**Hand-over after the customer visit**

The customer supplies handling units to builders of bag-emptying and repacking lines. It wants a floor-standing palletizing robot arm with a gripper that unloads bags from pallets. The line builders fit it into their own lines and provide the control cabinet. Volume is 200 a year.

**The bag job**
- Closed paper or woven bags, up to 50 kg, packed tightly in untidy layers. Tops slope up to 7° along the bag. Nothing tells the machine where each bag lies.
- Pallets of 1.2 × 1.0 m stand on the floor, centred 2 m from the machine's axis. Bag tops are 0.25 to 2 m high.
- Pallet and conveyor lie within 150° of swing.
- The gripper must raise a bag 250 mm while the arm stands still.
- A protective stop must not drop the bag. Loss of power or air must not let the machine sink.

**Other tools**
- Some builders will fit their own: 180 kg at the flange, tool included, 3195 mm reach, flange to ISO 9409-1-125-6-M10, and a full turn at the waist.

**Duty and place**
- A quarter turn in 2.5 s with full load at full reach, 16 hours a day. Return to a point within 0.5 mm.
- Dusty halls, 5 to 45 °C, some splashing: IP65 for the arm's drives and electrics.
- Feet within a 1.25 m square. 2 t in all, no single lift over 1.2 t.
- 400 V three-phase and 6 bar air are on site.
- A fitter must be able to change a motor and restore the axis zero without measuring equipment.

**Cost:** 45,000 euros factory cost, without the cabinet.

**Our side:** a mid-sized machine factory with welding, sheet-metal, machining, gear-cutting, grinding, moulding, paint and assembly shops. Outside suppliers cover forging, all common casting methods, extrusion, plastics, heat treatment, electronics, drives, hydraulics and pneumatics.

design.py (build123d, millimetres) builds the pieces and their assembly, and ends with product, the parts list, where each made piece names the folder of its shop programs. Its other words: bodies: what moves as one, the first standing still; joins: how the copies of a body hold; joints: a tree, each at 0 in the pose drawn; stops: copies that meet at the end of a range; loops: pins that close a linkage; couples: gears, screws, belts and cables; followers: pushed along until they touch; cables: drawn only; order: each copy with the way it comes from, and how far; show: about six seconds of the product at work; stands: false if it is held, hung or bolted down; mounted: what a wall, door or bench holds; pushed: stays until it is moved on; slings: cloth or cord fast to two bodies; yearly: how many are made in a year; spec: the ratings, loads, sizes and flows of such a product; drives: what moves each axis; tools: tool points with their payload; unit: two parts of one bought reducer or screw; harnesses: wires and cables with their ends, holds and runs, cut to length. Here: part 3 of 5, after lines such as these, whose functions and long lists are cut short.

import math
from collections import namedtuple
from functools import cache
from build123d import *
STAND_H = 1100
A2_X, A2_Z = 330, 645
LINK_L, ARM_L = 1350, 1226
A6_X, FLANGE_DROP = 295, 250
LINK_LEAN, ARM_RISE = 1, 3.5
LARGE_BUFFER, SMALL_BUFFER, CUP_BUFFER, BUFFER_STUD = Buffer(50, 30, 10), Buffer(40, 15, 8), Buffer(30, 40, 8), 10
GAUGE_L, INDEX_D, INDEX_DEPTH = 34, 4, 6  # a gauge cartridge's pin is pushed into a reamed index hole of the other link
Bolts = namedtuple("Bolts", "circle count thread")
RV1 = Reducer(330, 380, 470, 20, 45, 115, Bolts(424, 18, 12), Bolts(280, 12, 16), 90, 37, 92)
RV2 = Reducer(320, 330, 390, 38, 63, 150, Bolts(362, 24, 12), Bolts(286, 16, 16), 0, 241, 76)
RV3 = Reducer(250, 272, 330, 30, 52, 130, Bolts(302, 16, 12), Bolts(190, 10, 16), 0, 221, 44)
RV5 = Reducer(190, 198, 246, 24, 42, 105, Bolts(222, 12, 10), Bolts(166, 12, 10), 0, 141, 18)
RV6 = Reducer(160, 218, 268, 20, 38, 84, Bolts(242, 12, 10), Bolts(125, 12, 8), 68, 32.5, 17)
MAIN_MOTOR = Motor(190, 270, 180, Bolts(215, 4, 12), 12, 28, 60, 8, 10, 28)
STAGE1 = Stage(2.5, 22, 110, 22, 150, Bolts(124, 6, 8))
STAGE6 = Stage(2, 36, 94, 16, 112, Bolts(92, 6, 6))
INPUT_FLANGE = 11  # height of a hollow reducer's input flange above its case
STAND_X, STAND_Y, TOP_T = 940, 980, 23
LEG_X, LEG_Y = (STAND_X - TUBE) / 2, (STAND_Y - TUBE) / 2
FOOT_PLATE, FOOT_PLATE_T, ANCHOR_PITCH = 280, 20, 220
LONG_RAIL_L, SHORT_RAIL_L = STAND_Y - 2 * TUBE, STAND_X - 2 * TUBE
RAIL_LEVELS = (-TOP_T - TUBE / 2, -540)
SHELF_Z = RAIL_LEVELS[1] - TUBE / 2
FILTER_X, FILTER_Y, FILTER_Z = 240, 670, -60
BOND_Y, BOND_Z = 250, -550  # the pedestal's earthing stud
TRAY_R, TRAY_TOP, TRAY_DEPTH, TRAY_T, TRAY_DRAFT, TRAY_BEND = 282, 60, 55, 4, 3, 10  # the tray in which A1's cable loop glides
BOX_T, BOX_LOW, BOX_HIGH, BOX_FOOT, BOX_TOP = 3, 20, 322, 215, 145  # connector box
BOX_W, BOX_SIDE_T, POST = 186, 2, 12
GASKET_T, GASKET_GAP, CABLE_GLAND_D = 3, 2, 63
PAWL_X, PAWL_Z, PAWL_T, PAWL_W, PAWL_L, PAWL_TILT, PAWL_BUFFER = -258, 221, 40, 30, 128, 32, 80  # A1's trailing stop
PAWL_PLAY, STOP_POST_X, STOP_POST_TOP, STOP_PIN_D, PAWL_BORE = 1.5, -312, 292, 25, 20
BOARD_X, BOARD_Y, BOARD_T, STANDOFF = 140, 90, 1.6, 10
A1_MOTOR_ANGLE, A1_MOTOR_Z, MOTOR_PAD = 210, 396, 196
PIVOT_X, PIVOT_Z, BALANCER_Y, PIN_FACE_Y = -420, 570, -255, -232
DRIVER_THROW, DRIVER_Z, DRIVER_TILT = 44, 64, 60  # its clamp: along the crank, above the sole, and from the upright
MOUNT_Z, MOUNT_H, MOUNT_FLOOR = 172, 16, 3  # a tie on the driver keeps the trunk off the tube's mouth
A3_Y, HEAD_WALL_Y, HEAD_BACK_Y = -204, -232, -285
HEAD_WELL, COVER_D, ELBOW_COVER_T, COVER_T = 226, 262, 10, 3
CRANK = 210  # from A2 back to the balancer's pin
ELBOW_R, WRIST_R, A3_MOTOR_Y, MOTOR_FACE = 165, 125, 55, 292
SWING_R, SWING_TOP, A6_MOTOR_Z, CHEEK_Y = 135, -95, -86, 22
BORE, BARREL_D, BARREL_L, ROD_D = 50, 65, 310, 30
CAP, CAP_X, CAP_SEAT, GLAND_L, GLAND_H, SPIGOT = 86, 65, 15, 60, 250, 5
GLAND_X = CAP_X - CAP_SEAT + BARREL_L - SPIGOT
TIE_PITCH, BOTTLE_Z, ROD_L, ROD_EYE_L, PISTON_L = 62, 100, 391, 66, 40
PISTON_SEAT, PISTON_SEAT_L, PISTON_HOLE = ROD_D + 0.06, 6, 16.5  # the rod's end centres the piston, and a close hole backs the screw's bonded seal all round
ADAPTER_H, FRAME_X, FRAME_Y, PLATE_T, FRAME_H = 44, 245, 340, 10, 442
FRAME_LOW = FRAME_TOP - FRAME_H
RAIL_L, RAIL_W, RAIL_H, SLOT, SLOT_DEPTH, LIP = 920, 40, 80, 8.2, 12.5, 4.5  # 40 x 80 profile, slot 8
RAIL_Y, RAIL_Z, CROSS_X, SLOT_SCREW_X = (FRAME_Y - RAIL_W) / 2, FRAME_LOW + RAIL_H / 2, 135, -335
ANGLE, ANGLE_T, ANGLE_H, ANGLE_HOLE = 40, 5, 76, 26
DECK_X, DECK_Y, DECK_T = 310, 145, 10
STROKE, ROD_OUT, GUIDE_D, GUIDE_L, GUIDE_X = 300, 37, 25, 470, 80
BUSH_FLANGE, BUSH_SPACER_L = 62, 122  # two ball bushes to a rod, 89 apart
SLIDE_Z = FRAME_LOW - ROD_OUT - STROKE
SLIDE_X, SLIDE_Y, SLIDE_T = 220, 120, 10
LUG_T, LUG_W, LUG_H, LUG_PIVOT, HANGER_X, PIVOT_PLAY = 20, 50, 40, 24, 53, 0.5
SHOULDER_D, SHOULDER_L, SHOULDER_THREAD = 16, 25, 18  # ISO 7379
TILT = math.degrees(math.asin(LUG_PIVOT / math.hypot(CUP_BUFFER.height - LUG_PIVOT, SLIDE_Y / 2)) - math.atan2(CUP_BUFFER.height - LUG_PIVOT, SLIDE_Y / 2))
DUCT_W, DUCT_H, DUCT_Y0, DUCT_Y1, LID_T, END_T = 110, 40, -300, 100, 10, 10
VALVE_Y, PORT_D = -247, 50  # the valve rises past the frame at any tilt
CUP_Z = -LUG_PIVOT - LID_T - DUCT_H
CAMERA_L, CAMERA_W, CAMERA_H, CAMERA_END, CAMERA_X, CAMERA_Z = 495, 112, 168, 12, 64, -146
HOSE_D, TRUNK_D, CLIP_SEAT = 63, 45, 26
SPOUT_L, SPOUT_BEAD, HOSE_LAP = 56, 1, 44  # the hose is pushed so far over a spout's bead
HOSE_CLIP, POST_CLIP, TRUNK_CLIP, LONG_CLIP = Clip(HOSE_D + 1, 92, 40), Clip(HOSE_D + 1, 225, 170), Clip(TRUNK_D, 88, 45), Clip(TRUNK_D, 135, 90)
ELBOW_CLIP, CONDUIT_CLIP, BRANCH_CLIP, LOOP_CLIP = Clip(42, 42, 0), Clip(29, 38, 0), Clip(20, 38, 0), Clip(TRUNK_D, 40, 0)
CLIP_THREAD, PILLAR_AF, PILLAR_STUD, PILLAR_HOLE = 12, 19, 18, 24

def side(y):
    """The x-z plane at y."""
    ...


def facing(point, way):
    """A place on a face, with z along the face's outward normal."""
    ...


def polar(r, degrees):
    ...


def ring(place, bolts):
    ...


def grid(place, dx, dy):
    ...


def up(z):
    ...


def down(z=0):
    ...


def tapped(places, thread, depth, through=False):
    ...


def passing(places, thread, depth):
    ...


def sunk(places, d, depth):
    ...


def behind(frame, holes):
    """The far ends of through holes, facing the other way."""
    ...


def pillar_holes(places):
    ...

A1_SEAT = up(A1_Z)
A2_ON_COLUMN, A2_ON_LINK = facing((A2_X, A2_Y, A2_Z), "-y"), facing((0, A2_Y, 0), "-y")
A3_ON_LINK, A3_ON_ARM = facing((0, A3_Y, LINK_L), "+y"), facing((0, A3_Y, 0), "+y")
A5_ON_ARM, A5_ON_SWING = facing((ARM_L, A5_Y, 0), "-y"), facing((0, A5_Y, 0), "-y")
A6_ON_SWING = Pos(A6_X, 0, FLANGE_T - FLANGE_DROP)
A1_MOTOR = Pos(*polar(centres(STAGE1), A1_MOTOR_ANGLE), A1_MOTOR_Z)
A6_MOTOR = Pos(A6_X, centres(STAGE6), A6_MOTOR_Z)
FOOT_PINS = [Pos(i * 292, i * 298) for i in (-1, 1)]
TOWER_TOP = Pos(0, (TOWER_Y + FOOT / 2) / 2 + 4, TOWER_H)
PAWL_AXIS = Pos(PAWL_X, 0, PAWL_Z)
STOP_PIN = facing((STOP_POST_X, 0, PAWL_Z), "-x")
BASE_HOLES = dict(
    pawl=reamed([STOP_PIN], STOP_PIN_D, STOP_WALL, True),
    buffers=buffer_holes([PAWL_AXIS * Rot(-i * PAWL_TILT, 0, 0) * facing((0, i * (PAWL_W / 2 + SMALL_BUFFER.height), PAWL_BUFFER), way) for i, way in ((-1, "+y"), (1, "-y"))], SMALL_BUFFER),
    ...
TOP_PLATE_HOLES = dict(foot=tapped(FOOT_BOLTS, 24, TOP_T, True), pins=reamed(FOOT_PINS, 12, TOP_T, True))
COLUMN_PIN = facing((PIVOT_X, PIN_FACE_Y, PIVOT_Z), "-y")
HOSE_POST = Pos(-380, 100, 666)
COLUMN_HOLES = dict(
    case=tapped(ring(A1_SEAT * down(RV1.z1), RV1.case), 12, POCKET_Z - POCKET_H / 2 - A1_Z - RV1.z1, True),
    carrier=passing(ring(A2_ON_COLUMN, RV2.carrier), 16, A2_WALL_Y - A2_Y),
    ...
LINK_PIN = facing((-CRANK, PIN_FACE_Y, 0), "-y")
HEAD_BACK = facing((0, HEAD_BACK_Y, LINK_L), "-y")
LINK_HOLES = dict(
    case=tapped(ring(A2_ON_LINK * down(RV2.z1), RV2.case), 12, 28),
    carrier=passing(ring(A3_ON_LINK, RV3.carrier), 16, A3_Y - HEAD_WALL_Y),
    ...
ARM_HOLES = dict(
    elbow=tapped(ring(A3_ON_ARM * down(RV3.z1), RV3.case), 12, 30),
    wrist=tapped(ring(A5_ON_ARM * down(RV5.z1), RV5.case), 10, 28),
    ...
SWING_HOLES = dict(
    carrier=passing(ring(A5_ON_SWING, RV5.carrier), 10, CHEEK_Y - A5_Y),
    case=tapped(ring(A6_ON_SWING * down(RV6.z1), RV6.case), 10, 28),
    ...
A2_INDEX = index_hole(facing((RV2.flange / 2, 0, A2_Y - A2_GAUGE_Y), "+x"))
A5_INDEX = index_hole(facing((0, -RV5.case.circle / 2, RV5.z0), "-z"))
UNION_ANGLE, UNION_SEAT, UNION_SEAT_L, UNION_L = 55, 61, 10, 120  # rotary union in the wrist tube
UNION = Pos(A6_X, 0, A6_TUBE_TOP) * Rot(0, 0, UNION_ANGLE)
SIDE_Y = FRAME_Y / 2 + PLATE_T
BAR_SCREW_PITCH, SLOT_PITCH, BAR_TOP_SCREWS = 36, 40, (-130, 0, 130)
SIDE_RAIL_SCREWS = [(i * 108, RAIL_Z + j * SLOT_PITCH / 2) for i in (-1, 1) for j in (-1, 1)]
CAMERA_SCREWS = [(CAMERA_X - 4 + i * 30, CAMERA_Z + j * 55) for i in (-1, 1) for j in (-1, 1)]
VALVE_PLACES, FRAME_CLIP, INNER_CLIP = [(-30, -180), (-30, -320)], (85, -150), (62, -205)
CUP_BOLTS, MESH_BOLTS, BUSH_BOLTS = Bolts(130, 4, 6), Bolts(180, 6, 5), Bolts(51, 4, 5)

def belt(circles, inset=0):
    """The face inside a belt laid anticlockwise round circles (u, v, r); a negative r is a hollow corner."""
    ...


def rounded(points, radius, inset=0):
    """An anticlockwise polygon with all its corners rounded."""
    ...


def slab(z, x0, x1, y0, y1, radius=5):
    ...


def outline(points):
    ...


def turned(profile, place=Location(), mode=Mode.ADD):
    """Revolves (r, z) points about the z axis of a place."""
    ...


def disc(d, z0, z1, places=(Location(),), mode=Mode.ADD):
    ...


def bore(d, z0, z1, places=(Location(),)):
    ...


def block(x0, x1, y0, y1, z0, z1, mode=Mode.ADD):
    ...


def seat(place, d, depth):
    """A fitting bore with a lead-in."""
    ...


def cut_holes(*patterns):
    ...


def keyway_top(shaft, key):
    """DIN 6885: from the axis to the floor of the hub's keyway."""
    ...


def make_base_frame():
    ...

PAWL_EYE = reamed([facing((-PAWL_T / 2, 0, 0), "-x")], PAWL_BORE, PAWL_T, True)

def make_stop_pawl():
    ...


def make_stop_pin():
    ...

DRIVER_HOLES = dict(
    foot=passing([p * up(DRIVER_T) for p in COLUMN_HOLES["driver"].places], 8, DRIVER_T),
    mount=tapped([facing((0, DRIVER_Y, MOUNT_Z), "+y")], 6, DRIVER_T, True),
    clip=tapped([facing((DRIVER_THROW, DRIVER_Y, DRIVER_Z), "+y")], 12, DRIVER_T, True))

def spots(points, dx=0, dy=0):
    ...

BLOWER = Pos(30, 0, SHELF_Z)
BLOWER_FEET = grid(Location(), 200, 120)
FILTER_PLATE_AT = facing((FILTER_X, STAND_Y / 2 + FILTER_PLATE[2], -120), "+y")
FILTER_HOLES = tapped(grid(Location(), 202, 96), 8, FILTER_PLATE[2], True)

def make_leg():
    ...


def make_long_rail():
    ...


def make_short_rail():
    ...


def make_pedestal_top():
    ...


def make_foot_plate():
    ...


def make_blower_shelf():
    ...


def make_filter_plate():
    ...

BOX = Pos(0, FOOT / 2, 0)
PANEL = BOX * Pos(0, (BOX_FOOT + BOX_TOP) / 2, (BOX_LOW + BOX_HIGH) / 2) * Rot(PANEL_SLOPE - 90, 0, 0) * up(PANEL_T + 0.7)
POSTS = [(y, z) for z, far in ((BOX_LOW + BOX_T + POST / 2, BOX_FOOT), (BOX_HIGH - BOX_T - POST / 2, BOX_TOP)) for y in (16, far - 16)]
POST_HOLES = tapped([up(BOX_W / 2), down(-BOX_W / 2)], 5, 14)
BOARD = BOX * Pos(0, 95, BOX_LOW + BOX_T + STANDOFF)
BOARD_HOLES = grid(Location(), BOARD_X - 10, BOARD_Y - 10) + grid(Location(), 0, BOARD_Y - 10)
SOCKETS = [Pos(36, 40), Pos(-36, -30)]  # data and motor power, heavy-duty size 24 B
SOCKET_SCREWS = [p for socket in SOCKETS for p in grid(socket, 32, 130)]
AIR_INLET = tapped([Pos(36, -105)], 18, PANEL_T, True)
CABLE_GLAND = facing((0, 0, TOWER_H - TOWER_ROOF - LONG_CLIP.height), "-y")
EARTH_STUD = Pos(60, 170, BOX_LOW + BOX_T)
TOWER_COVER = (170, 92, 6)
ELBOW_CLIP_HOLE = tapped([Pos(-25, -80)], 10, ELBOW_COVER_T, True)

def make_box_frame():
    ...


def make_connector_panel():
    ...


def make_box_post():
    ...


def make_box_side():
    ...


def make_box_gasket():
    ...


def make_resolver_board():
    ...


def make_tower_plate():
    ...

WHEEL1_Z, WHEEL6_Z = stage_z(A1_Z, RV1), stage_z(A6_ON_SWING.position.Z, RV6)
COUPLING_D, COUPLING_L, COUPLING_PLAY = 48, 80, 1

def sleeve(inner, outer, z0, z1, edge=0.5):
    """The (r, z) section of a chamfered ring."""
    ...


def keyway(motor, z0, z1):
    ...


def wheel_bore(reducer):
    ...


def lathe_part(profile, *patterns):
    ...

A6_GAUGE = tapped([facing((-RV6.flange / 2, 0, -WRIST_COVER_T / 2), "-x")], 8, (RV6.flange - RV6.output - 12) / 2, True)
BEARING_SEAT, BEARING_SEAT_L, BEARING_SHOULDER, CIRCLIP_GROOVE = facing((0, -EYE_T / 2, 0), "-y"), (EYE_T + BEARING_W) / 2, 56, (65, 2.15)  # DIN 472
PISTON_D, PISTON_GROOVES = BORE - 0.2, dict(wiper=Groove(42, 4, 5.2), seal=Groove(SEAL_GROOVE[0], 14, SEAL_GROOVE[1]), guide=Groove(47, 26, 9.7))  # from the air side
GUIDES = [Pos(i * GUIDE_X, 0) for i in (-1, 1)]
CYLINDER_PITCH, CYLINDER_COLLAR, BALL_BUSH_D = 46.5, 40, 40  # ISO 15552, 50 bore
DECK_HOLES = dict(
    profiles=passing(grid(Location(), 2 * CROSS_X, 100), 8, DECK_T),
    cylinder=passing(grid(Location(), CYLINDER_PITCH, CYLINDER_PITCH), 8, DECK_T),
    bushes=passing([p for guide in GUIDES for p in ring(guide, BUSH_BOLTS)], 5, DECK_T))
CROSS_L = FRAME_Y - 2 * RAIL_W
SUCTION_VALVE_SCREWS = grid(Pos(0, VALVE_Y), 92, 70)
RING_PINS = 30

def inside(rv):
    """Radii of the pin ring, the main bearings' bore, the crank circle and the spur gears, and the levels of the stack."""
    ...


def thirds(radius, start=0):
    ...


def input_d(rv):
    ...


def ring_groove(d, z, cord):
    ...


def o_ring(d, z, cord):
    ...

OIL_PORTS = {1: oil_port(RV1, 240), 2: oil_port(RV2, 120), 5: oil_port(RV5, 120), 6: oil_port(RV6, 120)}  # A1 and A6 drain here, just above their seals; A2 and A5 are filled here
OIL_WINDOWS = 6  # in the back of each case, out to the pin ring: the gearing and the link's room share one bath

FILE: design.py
def reducer_case(rv, *more_holes, port=None):
    s, window = inside(rv), round(rv.body / 6)
    with BuildPart() as case:
        turned([(s.pins, rv.z0), (rv.flange / 2 - 1, rv.z0), (rv.flange / 2, rv.z0 + 1), (rv.flange / 2, rv.z1 - 1), (rv.flange / 2 - 1, rv.z1), (rv.body / 2 - 0.03, rv.z1), (rv.body / 2 - 0.03, rv.length - 1),
                (rv.body / 2 - 1, rv.length), (input_d(rv) / 2 + 0.04, rv.length), (input_d(rv) / 2 + 0.04, s.z_lid), (s.pins, s.z_lid)])
        disc(rv.body / 36, s.z_discs + 0.1, s.z_hold - 0.1, ring(Location(), Bolts(2 * s.pins, RING_PINS, 0)))
        turned(ring_groove(rv.body, rv.z1 + 8, 3), mode=Mode.SUBTRACT)
        bore(window, s.z_lid, rv.length, ring(Location(), Bolts(2 * s.pins - window - 1, OIL_WINDOWS, 0)))
        cut_holes(passing(ring(down(rv.z0), rv.case), rv.case.thread, rv.z1 - rv.z0), *more_holes)
        if port:
            reach = rv.flange / 2 - 3.5 - s.pins
            bore(15, 0, 4, port.places)
            bore(7, 0, -reach, port.places)
            bore(8, rv.z0 + 6, s.z_discs + 4, [Pos(*tuple((port.places[0] * up(-reach)).position)[:2])])  # past the main bearing
            cut_holes(port)
    return case.part


def carrier_holes(rv, motor=None):
    depth = min(2 * rv.carrier.thread, inside(rv).z_discs - 3)
    return [tapped(ring(down(), rv.carrier), rv.carrier.thread, depth)] + [tapped(ring(down(), m.bolts), m.bolts.thread, 1.75 * m.bolts.thread) for m in [motor] if m]


def reducer_carrier(rv, motor=None, *more_holes):
    s = inside(rv)
    with BuildPart() as carrier:
        turned([(0, 0), (rv.output / 2 - 1, 0), (rv.output / 2 - 0.03, 1), (rv.output / 2 - 0.03, rv.z0 - 0.3), (s.race, rv.z0 - 0.3), (s.race, s.z_discs), (0, s.z_discs)])
        disc(1.3 * s.crank_d, s.z_discs, s.z_hold, thirds(s.crank, 60))
        disc(2 * s.race, s.z_hold, s.z_gears - 1)
        bore(s.crank_d, rv.z0 + 6, s.z_gears, thirds(s.crank))
        bore(rv.bore or input_d(rv) + 0.1, 0 if rv.bore or motor else rv.z0, s.z_discs)
        bore(input_d(rv) + 0.1, s.z_discs, s.z_gears)
        if motor:
            seat(down(), motor.pilot, 5)
        cut_holes(*carrier_holes(rv, motor), *more_holes)
    return carrier.part


def reducer_disc(rv):
    s = inside(rv)
    with BuildPart() as lobed:
        with BuildSketch():
            Circle(s.pins - rv.body / 72 - 0.3)
            with PolarLocations(s.pins, RING_PINS - 1):
                Circle(rv.body / 36, mode=Mode.SUBTRACT)
            Circle(input_d(rv) / 2 + 1, mode=Mode.SUBTRACT)
            with Locations(*thirds(s.crank)):
                Circle(s.crank_d / 2, mode=Mode.SUBTRACT)
            with Locations(*thirds(s.crank, 60)):
                Circle(0.65 * s.crank_d + 2, mode=Mode.SUBTRACT)
        extrude(amount=(s.z_hold - s.z_discs) / 2 - 0.5)
    return lobed.part


def reducer_crank(rv):
    s = inside(rv)
    return lathe_part([(0, rv.z0 + 6), (s.crank_d / 2, rv.z0 + 6), (s.crank_d / 2, s.z_gears), (s.spur, s.z_gears), (s.spur, s.z_lid - 1), (0, s.z_lid - 1)])


def reducer_bearing(rv):
    s = inside(rv)
    return lathe_part(sleeve(2 * s.race, 2 * s.pins - 0.08, 0, s.z_discs - rv.z0 - 6))


def lip_seal(inner, outer, width):
    a, b = inner / 2, outer / 2
    return lathe_part([(a, 0), (b, 0), (b, width), (b - 2, width), (b - 2, 2), (a + 2, 2), (a + 2, width - 1), (a, width - 1)])


def reducer_input(rv, motor=None, stage=None):
    """The input gear: hollow with a flange for a wheel, bored for the motor's shaft, or with a keyed stub."""
    s = inside(rv)
    with BuildPart() as gear:
        disc(input_d(rv), 8 if motor else s.z_discs + 0.2 if stage else rv.z0 + 0.2, rv.length + 0.2)
        disc(stage.hub if stage else input_d(rv) + 10, rv.length + 0.2, rv.length + (INPUT_FLANGE if stage else 3))
        disc(input_d(rv) + 6, s.z_lid - 0.9, s.z_lid - 0.1)
        if stage:
            disc(wheel_bore(rv) - 0.04, rv.length, rv.length + INPUT_FLANGE + 8)
            bore(rv.bore + 2, 0, 2 * rv.length)
            cut_holes(input_holes(rv, stage))
        elif motor:
            bore(motor.shaft, 0, motor.reach + 2)
            keyway(motor, 0, motor.reach + 2)
        else:
            end = A3_MOTOR_Y - A3_Y - MAIN_MOTOR.reach - 1
            disc(36, rv.length, A3_MOTOR_Y - A3_Y - 8 - COUPLING_L - COUPLING_PLAY)
            disc(MAIN_MOTOR.shaft - 0.04, rv.length, end)
            key(MAIN_MOTOR, end - 25, end - 2)
    return gear.part


def input_holes(rv, stage):
    return tapped(ring(up(rv.length + INPUT_FLANGE), stage.bolts), stage.bolts.thread, INPUT_FLANGE - 0.5)


def discs(rv):
    s = inside(rv)
    return [up(s.z_discs), up((s.z_discs + s.z_hold) / 2 + 0.5) * Rot(0, 0, 120)]


def races(rv):
    return [up(rv.z0 + 6), up(inside(rv).z_hold)]


def reducer_seal(rv):
    return lip_seal(2 * inside(rv).race, 2 * inside(rv).pins - 0.08, 6)


# ---------------------------------------------------------------- bought: servo motors (flange at z = 0, shaft toward -z)
def key_top(motor):
    return keyway_top(motor.shaft, motor.key) - 0.3


def key(motor, z0, z1):
    block(0, key_top(motor), -motor.key / 2 + 0.01, motor.key / 2 - 0.01, z0, z1)


def motor_levels(m):
    """Radius of the stator's bore, then where the stator, the rear shield, the brake and the resolver begin."""
    return round(0.23 * m.side), *(round(k * m.length) for k in (0.14, 0.62, 0.7, 0.88))


def motor_sockets(m):
    """The mouths of the angled power and resolver sockets; they look toward the flange."""
    return [facing((i * 0.17 * m.side, 0.47 * m.side + 20, m.length - 50), "-z") for i in (-1, 1)]

def motor_case(m):
    gap, z_stator, z_shield, z_brake, z_resolver = motor_levels(m)
    with BuildPart() as case:
        with BuildSketch():
            Rectangle(m.side, m.side)
            Circle(m.bolts.circle / 2 + 1.3 * m.bolts.thread, mode=Mode.INTERSECT)
        extrude(amount=m.plate)
        for z0, z1, k in ((m.plate, z_stator, 0.95), (z_stator, z_shield, 0.92), (z_shield, z_resolver, 0.95)):
            with BuildSketch(Plane.XY.offset(z0)):
                Rectangle(k * m.side, k * m.side)
                with PolarLocations(m.bolts.circle / 2 + 30 * math.sqrt(2), 4, 45, rotate=False):
                    RectangleRounded(60 + 2.2 * m.bolts.thread, 60 + 2.2 * m.bolts.thread, 1.1 * m.bolts.thread, mode=Mode.SUBTRACT)
            extrude(amount=z1 - z0)
        with BuildSketch(Plane.XY.offset(z_resolver)):
            RectangleRounded(0.8 * m.side, 0.8 * m.side, 0.3 * m.side)
        extrude(amount=m.length - z_resolver, taper=6)
        cover_screws = ring(up(m.length), Bolts(0.6 * m.side, 4, 0))
        disc(0.75 * m.bolts.thread, 0, 3, cover_screws)
        bore(0.35 * m.bolts.thread, 1, 3, cover_screws)
        with Locations(up((z_stator + z_shield) / 2)), PolarLocations(0.46 * m.side, 4), GridLocations(0, 0.16 * m.side, 1, 3):
            Box(3, 0.03 * m.side, z_shield - z_stator, mode=Mode.SUBTRACT)
        disc(m.pilot - 0.04, 0, -4.5)
        turned(ring_groove(m.pilot, -2.3, 2), mode=Mode.SUBTRACT)
        for place in motor_sockets(m):
            x, y, z = place.position
            block(x - 13, x + 13, y - 22, y + 12, z + 10, z + 34)
            disc(23, 0, -10, [place])
        turned([(0, -5), (m.shaft / 2 + 3.6, -5), (m.shaft / 2 + 3.6, 4), (gap - 2, 4), (gap - 2, 20), (1.7 * gap, 20), (1.7 * gap, z_shield), (gap - 2, z_shield), (gap - 2, z_shield + 14), (m.shaft / 2 + 4, z_shield + 14),
                (m.shaft / 2 + 4, z_brake), (1.6 * gap, z_brake), (1.6 * gap, z_resolver - 3), (gap, z_resolver - 3), (gap, m.length - 5), (0, m.length - 5)], mode=Mode.SUBTRACT)
        cut_holes(passing(ring(up(m.plate), m.bolts), m.bolts.thread, m.plate))
    return case.part


def shaft_hole(m):
    """DIN 332 centre hole."""
    return tapped([down(-m.reach)], m.centre, 2 * m.centre + 4)


def motor_rotor(m):
    gap, z_stator, z_shield, z_brake, z_resolver = motor_levels(m)
    r = m.shaft / 2 + 3.46
    with BuildPart() as rotor:
        turned([(0, -m.reach), (m.shaft / 2 - 1, -m.reach), (m.shaft / 2, 1 - m.reach), (m.shaft / 2, -8), (r, -8), (r, 20.1), (r + 4, 20.1), (r + 4, z_stator), (gap - 1, z_stator), (gap - 1, z_shield - 10), (r + 4, z_shield - 10),
                (r + 4, z_shield - 0.1), (r, z_shield - 0.1), (r, z_brake + 1), (1.4 * gap, z_brake + 1), (1.4 * gap, z_brake + 7.7), (r, z_brake + 7.7), (r, m.length - 8), (0, m.length - 8)])
        key(m, 3 - m.reach, -12)
        cut_holes(shaft_hole(m))
    return rotor.part


def motor_stator(m):
    gap, z_stator, z_shield, *_ = motor_levels(m)
    return lathe_part(sleeve(2 * gap, 3.4 * gap, z_stator - 6, z_shield - 4, 4))


def motor_brake(m):
    gap, _, _, z_brake, z_resolver = motor_levels(m)
    return lathe_part(sleeve(m.shaft + 14, 3.2 * gap, z_brake + 8, z_resolver - 3))


def motor_resolver(m):
    gap, *_, z_resolver = motor_levels(m)
    return lathe_part(sleeve(m.shaft + 8, 2 * gap, z_resolver, m.length - 5))


def motor_bearing(m):
    return lathe_part(sleeve(m.shaft + 7, 2 * motor_levels(m)[0] - 4, 0, 14))


def motor_races(m):
    return [up(6), up(motor_levels(m)[2])]


# ---------------------------------------------------------------- bought: fasteners and small parts
HEAD_D = {3: 5.5, 4: 7, 5: 8.5, 6: 10, 8: 13, 10: 16, 12: 18, 16: 24}
KEY_AF = {3: 2.5, 4: 3, 5: 4, 6: 5, 8: 6, 10: 8, 12: 10, 16: 14}


def hexagon(across, z0, z1, mode=Mode.ADD):
    extrude(up(z0) * outline([polar(across / math.sqrt(3), a) for a in range(0, 360, 60)]), amount=z1 - z0, mode=mode)


@cache
def cap_screw(thread, length):
    with BuildPart() as screw:
        r, head = thread / 2, HEAD_D[thread] / 2
        turned([(0, -length), (r - 0.4, -length), (r, 0.4 - length), (r, 0), (head, 0), (head, 0.9 * thread), (head - 0.1 * thread, thread), (0, thread)])
        hexagon(KEY_AF[thread], 0.45 * thread, thread, Mode.SUBTRACT)
    return screw.part


def set_screw(thread, length):
    """From its flat point outward."""
    with BuildPart() as screw:
        r = thread / 2
        turned([(0, 0), (0.7 * r, 0), (r, 0.3 * r), (r, length), (0, length)])
        hexagon(r, length / 2, length, Mode.SUBTRACT)
    return screw.part


def hex_bolt(thread, length, across, head):
    with BuildPart() as bolt:
        disc(thread, 0, -length)
        hexagon(across, 0, head)
    return bolt.part


def nut(thread, across, height):
    with BuildPart() as part:
        hexagon(across, 0, height)
        bore(thread, 0, height)
    return part.part


def washer(inner, outer, thickness):
    return lathe_part([(inner / 2, 0), (outer / 2, 0), (outer / 2, thickness), (inner / 2, thickness)])


def stud(d, z0, z1):
    return lathe_part([(0, z0), (d / 2 - 0.5, z0), (d / 2, z0 + 0.5), (d / 2, z1 - 0.5), (d / 2 - 0.5, z1), (0, z1)])


def slot_nut():
    """Origin on the profile's face."""
    with BuildPart() as part:
        half = [(3.9, -2), (3.9, -LIP), (8, -LIP), (8, -7.5), (5.2, -11)]
        extrude(Plane.YZ * outline(half + [(-u, v) for u, v in half[::-1]]), amount=10, both=True)
        bore(8, 0, -12)
    return part.part


def oil_plug(thread, length, head, key_across):
    with BuildPart() as plug:
        turned([(0, -length), (thread / 2, -length), (thread / 2, 0), (head[0] / 2, 0), (head[0] / 2, head[1]), (0, head[1])])
        hexagon(key_across, -3, head[1], Mode.SUBTRACT)
    return plug.part


def shoulder_screw():
    with BuildPart() as screw:
        r, tip = SHOULDER_D / 2 - 0.02, -SHOULDER_L - SHOULDER_THREAD
        turned([(0, tip), (6, tip), (6, -SHOULDER_L), (r, -SHOULDER_L), (r, 0), (12, 0), (12, 11), (0, 11)])
        hexagon(8, 5, 11, Mode.SUBTRACT)
    return screw.part


def dog_screw():
    """ISO 4028 M10 x 20, from its point outward."""
    with BuildPart() as screw:
        turned([(0, 0), (3.5, 0), (3.5, 5), (5, 6), (5, 20), (0, 20)])
        hexagon(5, 14, 20, Mode.SUBTRACT)
    return screw.part


def locating_pin(diamond=False):
    """A 16 head with a tapered nose, on a 12 shank with a threaded end; a diamond pin's head is relieved along x."""
    with BuildPart() as pin:
        turned([(0, -38), (5, -38), (6, -37), (6, 0), (7.98, 0), (7.98, 14), (6, 20), (0, 20)])
        if diamond:
            extrude([outline([(i * 2, -8), (i * 10, -8), (i * 10, 8), (i * 2, 8), (i * 6, 0)]) for i in (-1, 1)], amount=20, dir=(0, 0, 1), mode=Mode.SUBTRACT)
    return pin.part


def gauge_cartridge():
    return lathe_part([(0, -GAUGE_L), (2, -GAUGE_L), (2, -20), (4, -20), (4, 0), (14, 0), (14, 22), (11, 26), (0, 26)])


def grease_nipple():
    with BuildPart() as nipple:
        turned([(0, -5.5), (3, -5.5), (3, 3), (2, 6), (3.25, 8), (2, 10.5), (0, 10.5)])
        hexagon(7, 0, 3)
    return nipple.part


def circlip():
    with BuildPart() as clip:
        add(washer(54, CIRCLIP_GROOVE[0], 2))
        block(-4, 4, 0, 40, 0, 2, Mode.SUBTRACT)
    return clip.part


def band_clip(d):
    with BuildPart() as clip:
        disc(d + 1.2, 0, 5)
        block(0, d / 2 + 3.5, -4, 4, 0, 5)
        bore(d, 0, 5)
    return clip.part


def standoff():
    with BuildPart() as part:
        hexagon(5.5, 0, STANDOFF)
        disc(3, 0, -BOX_T)
        bore(3, STANDOFF, 3)
    return part.part


def stop_buffer(b):
    return lathe_part([(0, -BUFFER_STUD), (b.thread / 2, -BUFFER_STUD), (b.thread / 2, 0), (b.d / 2, 0), (b.d / 2, b.height), (0, b.height)])


def clip_stem(c):
    """Its thread, and the levels of its tip and of the ring's boss."""
    return 12 if c.pillar else 10, c.pillar - CLIP_THREAD, c.height - c.bore / 2 - 7


def pipe_clip(c, ears=True):
    """A split, lined ring on a threaded stem; the pipe runs along y. Without ears it closes in its boss, and is smooth outside."""
    thread, tip, boss = clip_stem(c)
    with BuildPart() as clip:
        disc(thread, tip, boss)
        hexagon(17, boss, boss + 6)
        centre = [facing((0, 0, c.height), "+y")]
        disc(c.bore + 7, -10, 10, centre)
        if ears:
            block(-c.bore / 2 - 13, c.bore / 2 + 13, -9, 9, c.height - 3, c.height + 3)
            disc(8, 0, 3, grid(up(c.height + 3), c.bore + 16, 0))
        bore(c.bore, -10, 10, centre)
    return clip.part


def pillar(c):
    with BuildPart() as spacer:
        hexagon(PILLAR_AF, 0, c.pillar)
        disc(12, 0, -PILLAR_STUD)
        cut_holes(pillar_holes([up(c.pillar)]))
    return spacer.part


def tie_mount():
    with BuildPart() as mount:
        block(-16, 16, -8, 8, 0, MOUNT_H)
        block(-16, 16, -4.5, 4.5, MOUNT_H - 5, MOUNT_H - 2.5, Mode.SUBTRACT)
        cut_holes(passing([up(MOUNT_H)], 6, MOUNT_H), sunk([up(MOUNT_H)], 11, MOUNT_H - MOUNT_FLOOR))
    return mount.part


BOTTLE_D, BOTTLE_L, BOTTLE_WALL, BOTTLE_NECK = 110, 184, 8, 20  # holds 0.95 L


def accumulator():
    with BuildPart() as bottle:
        with BuildSketch(Plane.XZ):
            with Locations((0, BOTTLE_NECK + BOTTLE_L / 2)):
                SlotOverall(BOTTLE_L, BOTTLE_D, rotation=90)
                SlotOverall(BOTTLE_L - 2 * BOTTLE_WALL, BOTTLE_D - 2 * BOTTLE_WALL, rotation=90, mode=Mode.SUBTRACT)
            split(bisect_by=Plane.YZ)
        revolve(axis=Axis.Z)
        hexagon(36, 0, 26)
        disc(18, 0, -14)
        disc(28, -4, 14, [up(BOTTLE_NECK + BOTTLE_L)])
        bore(8, -14, 30)
    return bottle.part


def breather():
    with BuildPart() as vent:
        turned([(0, -7), (4, -7), (4, 0), (6, 0), (6, 5), (9, 5), (9, 17), (7, 19), (0, 19)])
        hexagon(14, 0, 5)
        bore(4.5, -7, 14)
    return vent.part


def guide_ring():
    groove = PISTON_GROOVES["guide"]
    with BuildPart() as band:
        add(washer(groove.d, BORE - 0.06, groove.width - 0.2))
        block(-1, 1, 0, BORE, 0, groove.width, Mode.SUBTRACT)
    return band.part


def pressure_gauge():
    with BuildPart() as gauge:
        disc(18, 0, -10)
        hexagon(22, 0, 16)
        disc(63, -14, 14, [facing((0, 0, 45), "+y")])
    return gauge.part


FOLDS, FOLD_DEPTH, FOLD_PITCH = 12, 18, 2.8  # drawn shut: 430 of cloth, which opens to 300


def bellows():
    """Its wide cuff is stretched over the retainer's neck."""
    folds = [(17 + FOLD_DEPTH * (k % 2), 19 + FOLD_PITCH * k / 2) for k in range(1, 2 * FOLDS)]
    return lathe_part([(21.7, 8), (23, 8), (23, 18.7), *[(r + 5, z) for r, z in folds], (16, 53), (16, 62), (ROD_D / 2, 62), (ROD_D / 2, 52.6), *folds[::-1], (21.7, 19.2)])


# ---------------------------------------------------------------- bought: connectors, pneumatics, camera, blower
def cable_gland():
    with BuildPart() as gland:
        turned([(0, -12), (CABLE_GLAND_D / 2, -12), (CABLE_GLAND_D / 2, 18), (CABLE_GLAND_D / 2 - 5, 24), (0, 24)])
        hexagon(70, 0, 8)
        bore(TRUNK_D, -12, 24)
    return gland.part


def air_inlet():
    with BuildPart() as union:
        disc(18, -18, 22)
        hexagon(22, 0, 6)
        bore(7, -18, 22)
    return union.part


UNION_SOCKETS = [facing((28, y, z), "-x") for z in (33, 53) for y in (-10, 10)]


def union_stator():
    """A thin arm keeps it from turning, and lets it follow the rotor's run-out."""
    foot = UNION.inverse() * SWING_HOLES["union"].places[0]
    with BuildPart() as stator:
        disc(72, 2, 18)
        block(0, 62, -22, 22, 2, 18)
        block(36, 62, -22, 22, 2, 65)
        disc(14, 0, -8, UNION_SOCKETS)
        extrude(up(2) * belt([(0, 0, 16), (foot.position.X, foot.position.Y, 8)]), amount=1.5)
        disc(14, 0, 4.5, [foot])
        bore(30.1, 0, 14)
        cut_holes(passing([foot * up(4.5)], 6, 4.5))
    return stator.part


def union_rotor():
    return lathe_part([(0, -UNION_L), (28, -UNION_L), (28, -UNION_SEAT_L), (UNION_SEAT / 2 + 0.025, -UNION_SEAT_L), (UNION_SEAT / 2 + 0.025, 1.9), (15, 1.9), (15, 13.9), (0, 13.9)])


def panel_socket():
    with BuildPart() as socket:
        block(-22, 22, -70, 70, 0, 4)
        block(-21.5, 21.5, -60, 60, 4, 28)
        block(-17, 17, -55, 55, -12, 0)
        block(-25, 25, -7, 7, 6, 14)
        for i in (-1, 1):  # the locking lever springs over the hood's pegs
            extrude(Plane.XZ * outline([(i * x, z) for x, z in ((23.5, 14), (25, 14), (25, 44), (23.5, 44), (22.7, 40), (23.5, 40))]), amount=7, both=True)
        cut_holes(passing(grid(up(4), 32, 130), 4, 4))
        block(-17, 17, -55, 55, 14, 28, Mode.SUBTRACT)
    return socket.part


HOOD_GLAND = facing((0, -60, 70), "-y")


def hood_plug():
    with BuildPart() as hood:
        extrude(Plane.YZ * rounded([(-60, 28), (60, 28), (60, 72), (40, 92), (-60, 92)], 4), amount=21.5, both=True)
        block(-17, 17, -55, 55, 14, 28)
        block(-23.3, 23.3, -4, 4, 34, 40)
        disc(40, 0, 24, [HOOD_GLAND])
    return hood.part


CYLINDER_L, CYLINDER_SIDE, CYLINDER_CAP = 406, 65, 33
CYLINDER_HOLES = tapped(grid(Location(), CYLINDER_PITCH, CYLINDER_PITCH), 8, 16)


def air_cylinder():
    """ISO 15552, front face at z = 0, rod toward +z."""
    with BuildPart() as body:
        for z0, z1, size in ((0, -CYLINDER_CAP, CYLINDER_SIDE), (-CYLINDER_CAP, CYLINDER_CAP - CYLINDER_L, CYLINDER_SIDE - 3), (CYLINDER_CAP - CYLINDER_L, -CYLINDER_L, CYLINDER_SIDE)):
            extrude(slab(z0, -size / 2, size / 2, -size / 2, size / 2, 7), amount=z1 - z0)
        with Locations(up(-CYLINDER_L / 2)), PolarLocations(CYLINDER_SIDE / 2 - 2, 4):
            Box(6, 5, CYLINDER_L - 2 * CYLINDER_CAP, mode=Mode.SUBTRACT)
        disc(CYLINDER_COLLAR - 0.1, 0, 27)
        disc(16, 0, 18, CYLINDER_PORTS)
        bore(50, -CYLINDER_CAP, CYLINDER_CAP - CYLINDER_L)
        bore(20.1, 27, -CYLINDER_CAP)
        cut_holes(CYLINDER_HOLES)
    return body.part


CYLINDER_PORTS = [facing((0, CYLINDER_SIDE / 2, z), "+y") for z in (-CYLINDER_CAP / 2, CYLINDER_CAP / 2 - CYLINDER_L)]


def air_cylinder_rod():
    """Origin on the rod's shoulder."""
    back = CYLINDER_CAP - CYLINDER_L - ROD_OUT + 0.1
    front = -CYLINDER_CAP - ROD_OUT - STROKE - 0.1
    return lathe_part([(0, back), (24.95, back), (24.95, front), (10, front), (10, 0), (8, 0), (8, 31), (7, 32), (0, 32)])


SWITCH_H = 14


def cylinder_switch():
    with BuildPart() as switch:
        block(-14, 14, -2.5, 2.5, 0, 5)
        disc(8, 5, SWITCH_H)
    return switch.part


def ball_bush():
    return lathe_part([(GUIDE_D / 2 + 0.02, 8), (31, 8), (31, 0), (BALL_BUSH_D / 2 - 0.02, 0), (BALL_BUSH_D / 2 - 0.02, -51), (GUIDE_D / 2 + 0.02, -51)], passing(ring(up(8), BUSH_BOLTS), 5, 6))


VALVE_PORTS = [facing((x, y, 11), way) for x, y, way in ((-11, 17.5, "+y"), (11, 17.5, "+y"), (0, -17.5, "-y"))]


def solenoid_valve(ports):
    with BuildPart() as valve:
        block(-38, 47, -17.5, 17.5, 0, 22)
        block(47, 76, -14.5, 40, 0, 22)
        disc(16, 0, 18, ports)
        cut_holes(passing(grid(up(22), 22, 0), 4, 22))
    return valve.part


SPOUT = facing((0, -45, 46), "-y")


def spout(place, length=SPOUT_L):
    """A hose tail that ends at the place, with a bead."""
    r = PORT_D / 2 + 3
    turned([(0, 0), (r - 1, 0), (r + SPOUT_BEAD, -4), (r, -6), (r, -length), (0, -length)], place)


def hose_cuff():
    """A sleeve over the hose's end, with z = 0 at the spout's mouth; its two bands press the hose onto the spout, behind the bead."""
    with BuildPart() as cuff:
        disc(HOSE_D + 3, -HOSE_LAP - 8, 12)
        for z in (-22, -40):
            disc(HOSE_D + 5, z, z + 12)
            block(HOSE_D / 2, HOSE_D / 2 + 12, -11, 11, z, z + 12)
        bore(PORT_D + 4.5, -SPOUT_L, 0)
        bore(HOSE_D, -HOSE_LAP, 12)
    return cuff.part


def suction_valve():
    with BuildPart() as valve:
        extrude(slab(0, -52, 52, -45, 45), amount=10)
        extrude(slab(0, -37, 37, -45, 45), amount=88)
        spout(SPOUT * up(60), 60)
        bore(PORT_D, 0, 76)
        bore(PORT_D - 2, -45, 60, [SPOUT])
        cut_holes(passing([Pos(0, -VALVE_Y, 10) * p for p in SUCTION_VALVE_SCREWS], 6, 10))
    return valve.part


ACTUATOR_PORTS = [facing(point, "-y") for point in ((-12, -48, 152), (52, -28, 72), (8, -48, 132), (48, -28, 92))]


def valve_actuator():
    with BuildPart() as actuator:
        extrude(slab(88, -26, 26, -36, 16, 7), amount=78)
        block(37, 60, -16, 16, 30, 100)
        block(26, 60, -12, 12, 88, 150)
        disc(11, 0, -12, ACTUATOR_PORTS)
    return actuator.part


CAMERA_HOLES = tapped([facing((x - CAMERA_X, 0, z - CAMERA_Z), "-y") for x, z in CAMERA_SCREWS], 8, 14)


def camera():
    with BuildPart() as body:
        block(-CAMERA_W / 2, CAMERA_W / 2, 0, CAMERA_L, -CAMERA_H / 2, CAMERA_H / 2)
        fillet(body.edges(), 3)
        bore(46, 0, -4, [facing((0, y, -CAMERA_H / 2), "-z") for y in (70, 290, 440)])
        for y in (CAMERA_END, CAMERA_L - CAMERA_END):  # the seams of the end covers
            extrude(side(y) * (slab(0, -CAMERA_W, CAMERA_W, -CAMERA_H, CAMERA_H) - slab(0, 1 - CAMERA_W / 2, CAMERA_W / 2 - 1, 1 - CAMERA_H / 2, CAMERA_H / 2 - 1, 2)), amount=0.5, both=True, mode=Mode.SUBTRACT)
        disc(16, 0, 16, CAMERA_SOCKETS)
        cut_holes(CAMERA_HOLES)
    return body.part


CAMERA_SOCKETS = [facing((-CAMERA_W / 2, y, 14 - CAMERA_H / 2), "-x") for y in (205, 240, 465)]  # power, Ethernet, and a capped trigger input
BLOWER_PORTS = [facing((i * 55, 120 + SPOUT_L, 42), "+y") for i in (1, -1)]


def blower():
    """Side-channel blower, shaft along y."""
    with BuildPart() as unit:
        shaft = facing((0, 0, 152), "+y")
        turned([(0, -236), (80, -236), (96, -252), (124, -252), (143, -232), (143, -212), (148, -212), (148, -200), (143, -200), (143, -180), (124, -160), (96, -160), (76, -140), (76, 110), (86, 110), (86, 172), (70, 190), (0, 190)], shaft)
        with Locations(shaft * up(-10)), PolarLocations(80, 20):
            Box(16, 4, 220)
        block(-45, 45, -90, 20, 220, 280)
        for place in BLOWER_PORTS:
            disc(72, -SPOUT_L, -SPOUT_L - 290, [place])
            spout(place)
        block(-118, 118, -80, 80, 0, 8)
        cut_holes(passing([up(8) * p for p in BLOWER_FEET], 8, 8))
    return unit.part


FILTER_REACH, FILTER_H = FILTER_Y - FILTER_PLATE_AT.position.Y, 228
FILTER_PORTS = [down(-FILTER_H - SPOUT_L), up(SPOUT_L)]


def vacuum_filter():
    """Origin in the middle of the lid."""
    with BuildPart() as unit:
        turned([(0, 0), (34, 0), (70, -6), (92, -18), (92, -40), (86, -40), (86, 16 - FILTER_H), (72, -FILTER_H), (0, -FILTER_H)])
        for place in FILTER_PORTS:
            spout(place)
        with Locations(up(-60)), PolarLocations(92, 4, 45):
            Box(14, 20, 70)
        z = FILTER_PLATE_AT.position.Z - FILTER_Z
        block(-40, 40, -FILTER_REACH, -70, z - 60, z + 40)
        block(-113, 113, -FILTER_REACH, 6 - FILTER_REACH, z - 62, z + 62)
        cut_holes(passing([facing((0, 6 - FILTER_REACH, z), "+y") * p for p in FILTER_HOLES.places], 8, 6))
    return unit.part


# ---------------------------------------------------------------- the pose
BASE = up(STAND_H) * Rot(0, 0, 180)
LINK = BASE * Pos(A2_X, 0, A2_Z) * Rot(0, -LINK_LEAN, 0)
ARM = LINK * up(LINK_L) * Rot(0, LINK_LEAN - ARM_RISE, 0)
WRIST = ARM * Pos(ARM_L, 0, 0) * Rot(0, ARM_RISE, 0)
TOOL = WRIST * Pos(A6_X, 0, -FLANGE_DROP)
SLIDE = TOOL * up(SLIDE_Z)
ROCKER = SLIDE * up(-SLIDE_T - LUG_PIVOT)
HEAD = ROCKER * Rot(TILT, 0, 0)
LID, DUCT, CUP = HEAD * up(-LUG_PIVOT), HEAD * up(-LUG_PIVOT - LID_T), HEAD * up(CUP_Z)

REAR_EYE = Vector(PIVOT_X, BALANCER_Y, PIVOT_Z)
SPAN = (BASE.inverse() * LINK * Pos(-CRANK, BALANCER_Y, 0)).position - REAR_EYE
BALANCER = BASE * Pos(REAR_EYE) * Rot(0, math.degrees(math.atan2(SPAN.X, SPAN.Z)), 0)
GLAND, ROD_EYE = BALANCER * up(GLAND_X), BALANCER * up(SPAN.length)
PISTON = ROD_EYE * up(-ROD_EYE_L - ROD_L + PISTON_SEAT_L - PISTON_L)
PINS = [BASE * COLUMN_PIN, LINK * LINK_PIN]

CARRIER1, CARRIER2, CARRIER3, CARRIER5, CARRIER6 = BASE * A1_SEAT, BASE * A2_ON_COLUMN, LINK * A3_ON_LINK, WRIST * A5_ON_SWING, WRIST * A6_ON_SWING
CASE1, CASE2, CASE3, CASE5, CASE6 = CARRIER1, LINK * A2_ON_LINK, ARM * A3_ON_ARM, ARM * A5_ON_ARM, CARRIER6
INPUT1, INPUT2, INPUT3, INPUT5, INPUT6 = CASE1 * Rot(0, 0, A1_MOTOR_ANGLE), CARRIER2 * Rot(0, 0, -90), CASE3 * Rot(0, 0, -90), CARRIER5 * Rot(0, 0, 90), CASE6 * Rot(0, 0, 90)
WHEEL1, WHEEL6 = INPUT1 * up(RV1.length + INPUT_FLANGE), INPUT6 * up(RV6.length + INPUT_FLANGE)
MAIN_MOTORS = [BASE * A1_MOTOR * Rot(0, 0, -90), INPUT2 * down(), INPUT3 * up(A3_MOTOR_Y - A3_Y)]
WRIST_MOTORS = [INPUT5 * down(), WRIST * A6_MOTOR * Rot(0, 0, 90)]
MAIN_ROTORS = [BASE * A1_MOTOR * Rot(0, 0, A1_MOTOR_ANGLE + 180 / STAGE1.pinion), *MAIN_MOTORS[1:]]
WRIST_ROTORS = [WRIST_MOTORS[0], WRIST_MOTORS[1] * Rot(0, 0, 180 / STAGE6.pinion)]
PINION1, PINION6 = MAIN_ROTORS[0] * up(WHEEL1_Z - A1_MOTOR_Z), WRIST_ROTORS[1] * up(WHEEL6_Z - A6_MOTOR_Z)

LEGS = grid(BASE * up(FOOT_PLATE_T - STAND_H), 2 * LEG_X, 2 * LEG_Y)
ACROSS = Location(Plane.YZ)
BOX_POSTS = [BASE * BOX * ACROSS * p for p in spots(POSTS)]
VALVE_SIDE, CAMERA_SIDE = TOOL * facing((0, -SIDE_Y, 0), "-y"), TOOL * facing((0, FRAME_Y / 2, 0), "-y")
CAMERA = TOOL * Pos(CAMERA_X, SIDE_Y, CAMERA_Z)
CORNERS = [TOOL * Pos(i * (CROSS_X + RAIL_W / 2), j * CROSS_L / 2, RAIL_Z) * Rot(0, 0, a) for i, j, a in ((1, -1, 0), (1, 1, -90), (-1, 1, 180), (-1, -1, 90))]
DECK, UNDER_DECK, CYLINDER = TOOL * up(FRAME_LOW), TOOL * down(FRAME_LOW - DECK_T), TOOL * down(FRAME_LOW)
SIDES = ((-1, "-y", "+y"), (1, "+y", "-y"))
RAIL_NUTS = [TOOL * facing((x, j * FRAME_Y / 2, z), out) for j, out, _ in SIDES for x, z in SIDE_RAIL_SCREWS] + \
    [p for j, _, inward in SIDES for p in grid(TOOL * facing((0, j * CROSS_L / 2, RAIL_Z), inward), 2 * (CROSS_X + ANGLE_HOLE) + RAIL_W, SLOT_PITCH)]
CROSS_NUTS = [p for i, way in ((-1, "-x"), (1, "+x")) for p in grid(TOOL * facing((i * (CROSS_X + RAIL_W / 2), 0, RAIL_Z), way) * Rot(0, 0, 90), CROSS_L - 2 * ANGLE_HOLE, SLOT_PITCH)] + \
    [DECK * p * down() * Rot(0, 0, 90) for p in DECK_HOLES["profiles"].places]
SWITCHES = [CYLINDER * facing((0, CYLINDER_SIDE / 2 - 5, z), "+y") * Rot(0, 0, 90) for z in (-55, 55 - CYLINDER_L)]
ELBOW_COVER = LINK * HEAD_BACK * up(ELBOW_COVER_T)


def on(frame, holes, lift=0):
    """The places of a hole pattern in the product, lifted off the face."""
    return [frame * p * up(lift) for p in getattr(holes, "places", holes)]


def box_covers(outside, thickness):
    """A sheet on each side of the connector box, with its outer face so far from the frame."""
    return [BASE * BOX * Pos(x, 0, 0) * ACROSS for x in (BOX_W / 2 + outside, thickness - outside - BOX_W / 2)]


OIL_PLUGS = [*on(BASE, COLUMN_HOLES["oil"]), *on(WRIST, SWING_HOLES["oil"]), *on(LINK, LINK_HOLES["oil"]), *on(ARM, ARM_HOLES["wrist_oil"]), *on(ARM, ARM_HOLES["elbow_oil"])]
REDUCER_PLUGS = on(CASE1, OIL_PORTS[1]) + on(CASE5, OIL_PORTS[5]) + on(CASE6, OIL_PORTS[6]) + on(CASE2, OIL_PORTS[2])
HOSE_CLIPS = on(LINK, LINK_HOLES["clips"]) + [p * Rot(0, 0, -90) for p in on(ARM, ARM_HOLES["hose"])]
ARM_CLIPS, BRANCH_CLIPS = [p * Rot(0, 0, -90) for p in on(ARM, ARM_HOLES["clips"])], [VALVE_SIDE * Pos(*FRAME_CLIP), VALVE_SIDE * Pos(*INNER_CLIP) * down(-PLATE_T)]
CONDUIT_CLIPS = ARM_CLIPS[1:] + on(ARM, ARM_HOLES["branch"]) + [p * Rot(0, 0, UNION_ANGLE - 90) for p in on(WRIST, SWING_HOLES["clip"])]
TRUNK_CLIPS = on(BASE, COLUMN_HOLES["riser"]) + [p * Rot(0, 0, 20) for p in on(BASE, COLUMN_HOLES["clip"])] + [p * Rot(0, 0, -DRIVER_TILT) for p in on(BASE, DRIVER_HOLES["clip"])]
LONG_CLIPS = behind(BASE, BASE_HOLES["clip"]) + on(LINK, LINK_HOLES["trunk"])
ELBOW_CLIPS = [on(ELBOW_COVER, ELBOW_CLIP_HOLE)[0] * Rot(0, 0, 25), ARM_CLIPS[0]]
LOOP_CLIPS, TRAY = on(BASE, BASE_HOLES["loop"]), BASE * down(TRAY_TOP)
Stand = namedtuple("Stand", "clip place pillar")

CLIPS = {"Trunk clip": (TRUNK_CLIP, TRUNK_CLIPS, "Trunk pillar"), "Long clip": (LONG_CLIP, LONG_CLIPS, "Long pillar"), "Hose clip": (HOSE_CLIP, HOSE_CLIPS, "Short pillar"),
         "Hose post": (POST_CLIP, [BASE * HOSE_POST], "Post pillar"), "Elbow clip": (ELBOW_CLIP, ELBOW_CLIPS, None), "Conduit clip": (CONDUIT_CLIP, CONDUIT_CLIPS, None),
         "Branch clip": (BRANCH_CLIP, BRANCH_CLIPS, None), "Loop clip": (LOOP_CLIP, LOOP_CLIPS, None)}
STANDS = {f"{name}-{k}": Stand(clip, place, under and f"{under}-{k}") for name, (clip, places, under) in CLIPS.items() for k, place in enumerate(places, 1)}
TALL_STANDS, LOW_STANDS = [{copy: stand for copy, stand in STANDS.items() if bool(stand.pillar) == tall} for tall in (True, False)]
FILTER, HOODS = BASE * Pos(FILTER_X, FILTER_Y, FILTER_Z), [p * Rot(0, 0, 180) for p in on(BASE * PANEL, SOCKETS)]
VALVES, SUCTION = on(VALVE_SIDE, spots(VALVE_PLACES)), LID * Pos(0, VALVE_Y)
SPOUTS = [BASE * BLOWER * BLOWER_PORTS[0], *on(FILTER, FILTER_PORTS), SUCTION * SPOUT * up(60)]
PAWL = BASE * PAWL_AXIS * Rot(PAWL_TILT, 0, 0)
EYES, RETAINER = [BALANCER, ROD_EYE], GLAND * up(GLAND_L)
GAUGES = [*on(BASE, BASE_HOLES["gauge"]), *on(BASE, COLUMN_HOLES["gauge"]), *on(ARM, ARM_HOLES["gauge"]), *on(WRIST, SWING_HOLES["gauge"]), *on(CASE6 * up(RV6.z0), A6_GAUGE)]
UPPER_BUSHES = on(DECK, GUIDES, BUSH_SPACER_L)
BOND, SLOT_SCREW = BASE * facing((STAND_X / 2, BOND_Y, BOND_Z), "+x"), TOOL * Pos(SLOT_SCREW_X, -RAIL_Y) * down(FRAME_LOW)

if __name__ == "__main__":
    assembly = Compound(children=[
        *(LEGS * make_foot_plate()),  # Foot plate
        *(LEGS * make_leg()),  # Leg
        *([BASE * facing((i * LEG_X, LONG_RAIL_L / 2, z), "-y") for z in RAIL_LEVELS for i in (-1, 1)] * make_long_rail()),  # Long rail
        *([BASE * Pos(-SHORT_RAIL_L / 2, j * LEG_Y, z) * ACROSS for z in RAIL_LEVELS for j in (-1, 1)] * make_short_rail()),  # Short rail
        BASE * make_pedestal_top(),  # Pedestal top-1
        BASE * Pos(BLOWER.position.X, 0, SHELF_Z) * make_blower_shelf(),  # Blower shelf-1
        BASE * FILTER_PLATE_AT * make_filter_plate(),  # Filter plate-1
        BOND * stud(10, 0, 20),  # Bonding stud-1
        BOND * nut(10, 16, 8.4),  # Bonding nut-1
        BASE * BLOWER * blower(),  # Blower-1
        *(on(BASE * BLOWER, BLOWER_FEET, 8) * cap_screw(8, 16)),  # Blower screw
        FILTER * vacuum_filter(),  # Vacuum filter-1
        *(on(BASE * FILTER_PLATE_AT, FILTER_HOLES, 6) * cap_screw(8, 14)),  # Filter screw

        BASE * make_base_frame(),  # Base frame-1
        BASE * FOOT_PINS[0] * locating_pin(),  # Base dowel-1
        BASE * FOOT_PINS[1] * Rot(0, 0, 45) * locating_pin(diamond=True),  # Diamond dowel-1
        *(behind(BASE, TOP_PLATE_HOLES["pins"]) * nut(12, 18, 10.8)),  # Dowel nut
        PAWL * make_stop_pawl(),  # Stop pawl-1
        BASE * STOP_PIN * make_stop_pin(),  # Stop pin-1
        PAWL * PAWL_EYE.places[0] * washer(STOP_PIN_D + 0.1, 35, PAWL_PLAY),  # Pawl shim-1
        *(on(BASE, BASE_HOLES["buffers"]) * stop_buffer(SMALL_BUFFER)),  # A1 buffer
        *(on(BASE, BASE_HOLES["foot"]) * washer(25, 44, 4)),  # Base washer
        *(on(BASE, BASE_HOLES["foot"], 4) * hex_bolt(24, 50, 36, 15)),  # Base bolt
        BASE * TOWER_TOP * up(TOWER_COVER[2]) * make_tower_plate(),  # Tower plate-1
        *(on(BASE, BASE_HOLES["top"], TOWER_COVER[2]) * cap_screw(8, 20)),  # Tower screw
        BASE * BOX * make_box_frame(),  # Box frame-1
        BASE * PANEL * make_connector_panel(),  # Connector panel-1
        *(BOX_POSTS * make_box_post()),  # Box post
        *(on(BASE, BASE_HOLES["box"], BOX_T) * cap_screw(8, 16)),  # Box screw
        BASE * BOX * CABLE_GLAND * cable_gland(),  # Cable gland-1
        BASE * BOX * CABLE_GLAND * down(-BOX_T) * nut(CABLE_GLAND_D, 70, 6),  # Gland nut-1
        *(on(BASE * PANEL, AIR_INLET) * air_inlet()),  # Air inlet
        *(box_covers(GASKET_GAP, GASKET_T) * make_box_gasket()),  # Box gasket
        *(box_covers(GASKET_GAP + BOX_SIDE_T, BOX_SIDE_T) * make_box_side()),  # Box side
        *([post * p * up(GASKET_GAP + BOX_SIDE_T) for p in POST_HOLES.places for post in BOX_POSTS] * cap_screw(5, 12)),  # Box side screw
        *(on(BASE * BOARD, BOARD_HOLES, -STANDOFF) * standoff()),  # Standoff
        BASE * BOARD * make_resolver_board(),  # Resolver board-1
        *(on(BASE * BOARD, BOARD_HOLES, BOARD_T) * cap_screw(3, 6)),  # Board screw
        BASE * BOX * EARTH_STUD * cap_screw(5, 10),  # Earth screw-1
        BASE * BOX * EARTH_STUD * down(-BOX_T) * nut(5, 8, 4.7),  # Earth nut-1
        *(on(BASE * PANEL, SOCKETS) * panel_socket()),  # Panel socket
        *(on(BASE * PANEL, SOCKET_SCREWS, 4) * cap_screw(4, 8)),  # Socket screw
        *(HOODS * hood_plug()),  # Hood plug

        CASE1 * reducer_case(RV1, port=OIL_PORTS[1]),  # A1 reducer case-1
        CASE1 * o_ring(RV1.body, RV1.z1 + 8, 3),  # A1 reducer O-ring-1
        CARRIER1 * reducer_carrier(RV1),  # A1 reducer carrier-1
        INPUT1 * reducer_input(RV1, stage=STAGE1),  # A1 reducer input-1
        *(on(CARRIER1, discs(RV1)) * reducer_disc(RV1)),  # A1 reducer disc
        *(on(CARRIER1, thirds(inside(RV1).crank)) * reducer_crank(RV1)),  # A1 reducer crank
        *(on(CARRIER1, races(RV1)) * reducer_bearing(RV1)),  # A1 reducer bearing
        CARRIER1 * up(RV1.z0) * reducer_seal(RV1),  # A1 reducer seal-1
        CASE2 * reducer_case(RV2, A2_INDEX, port=OIL_PORTS[2]),  # A2 reducer case-1
        CASE2 * o_ring(RV2.body, RV2.z1 + 8, 3),  # A2 reducer O-ring-1
        CARRIER2 * reducer_carrier(RV2, MAIN_MOTOR),  # A2 reducer carrier-1
        INPUT2 * reducer_input(RV2, MAIN_MOTOR),  # A2 reducer input-1
        *(on(CARRIER2, discs(RV2)) * reducer_disc(RV2)),  # A2 reducer disc
        *(on(CARRIER2, thirds(inside(RV2).crank)) * reducer_crank(RV2)),  # A2 reducer crank
        *(on(CARRIER2, races(RV2)) * reducer_bearing(RV2)),  # A2 reducer bearing
        CARRIER2 * up(RV2.z0) * reducer_seal(RV2),  # A2 reducer seal-1
        CASE3 * reducer_case(RV3),  # A3 reducer case-1
        CASE3 * o_ring(RV3.body, RV3.z1 + 8, 3),  # A3 reducer O-ring-1
        CARRIER3 * reducer_carrier(RV3),  # A3 reducer carrier-1
        INPUT3 * reducer_input(RV3),  # A3 reducer input-1
        *(on(CARRIER3, discs(RV3)) * reducer_disc(RV3)),  # A3 reducer disc
        *(on(CARRIER3, thirds(inside(RV3).crank)) * reducer_crank(RV3)),  # A3 reducer crank
        *(on(CARRIER3, races(RV3)) * reducer_bearing(RV3)),  # A3 reducer bearing
        CARRIER3 * up(RV3.z0) * reducer_seal(RV3),  # A3 reducer seal-1
        CASE5 * reducer_case(RV5, A5_INDEX, port=OIL_PORTS[5]),  # A5 reducer case-1
        CASE5 * o_ring(RV5.body, RV5.z1 + 8, 3),  # A5 reducer O-ring-1
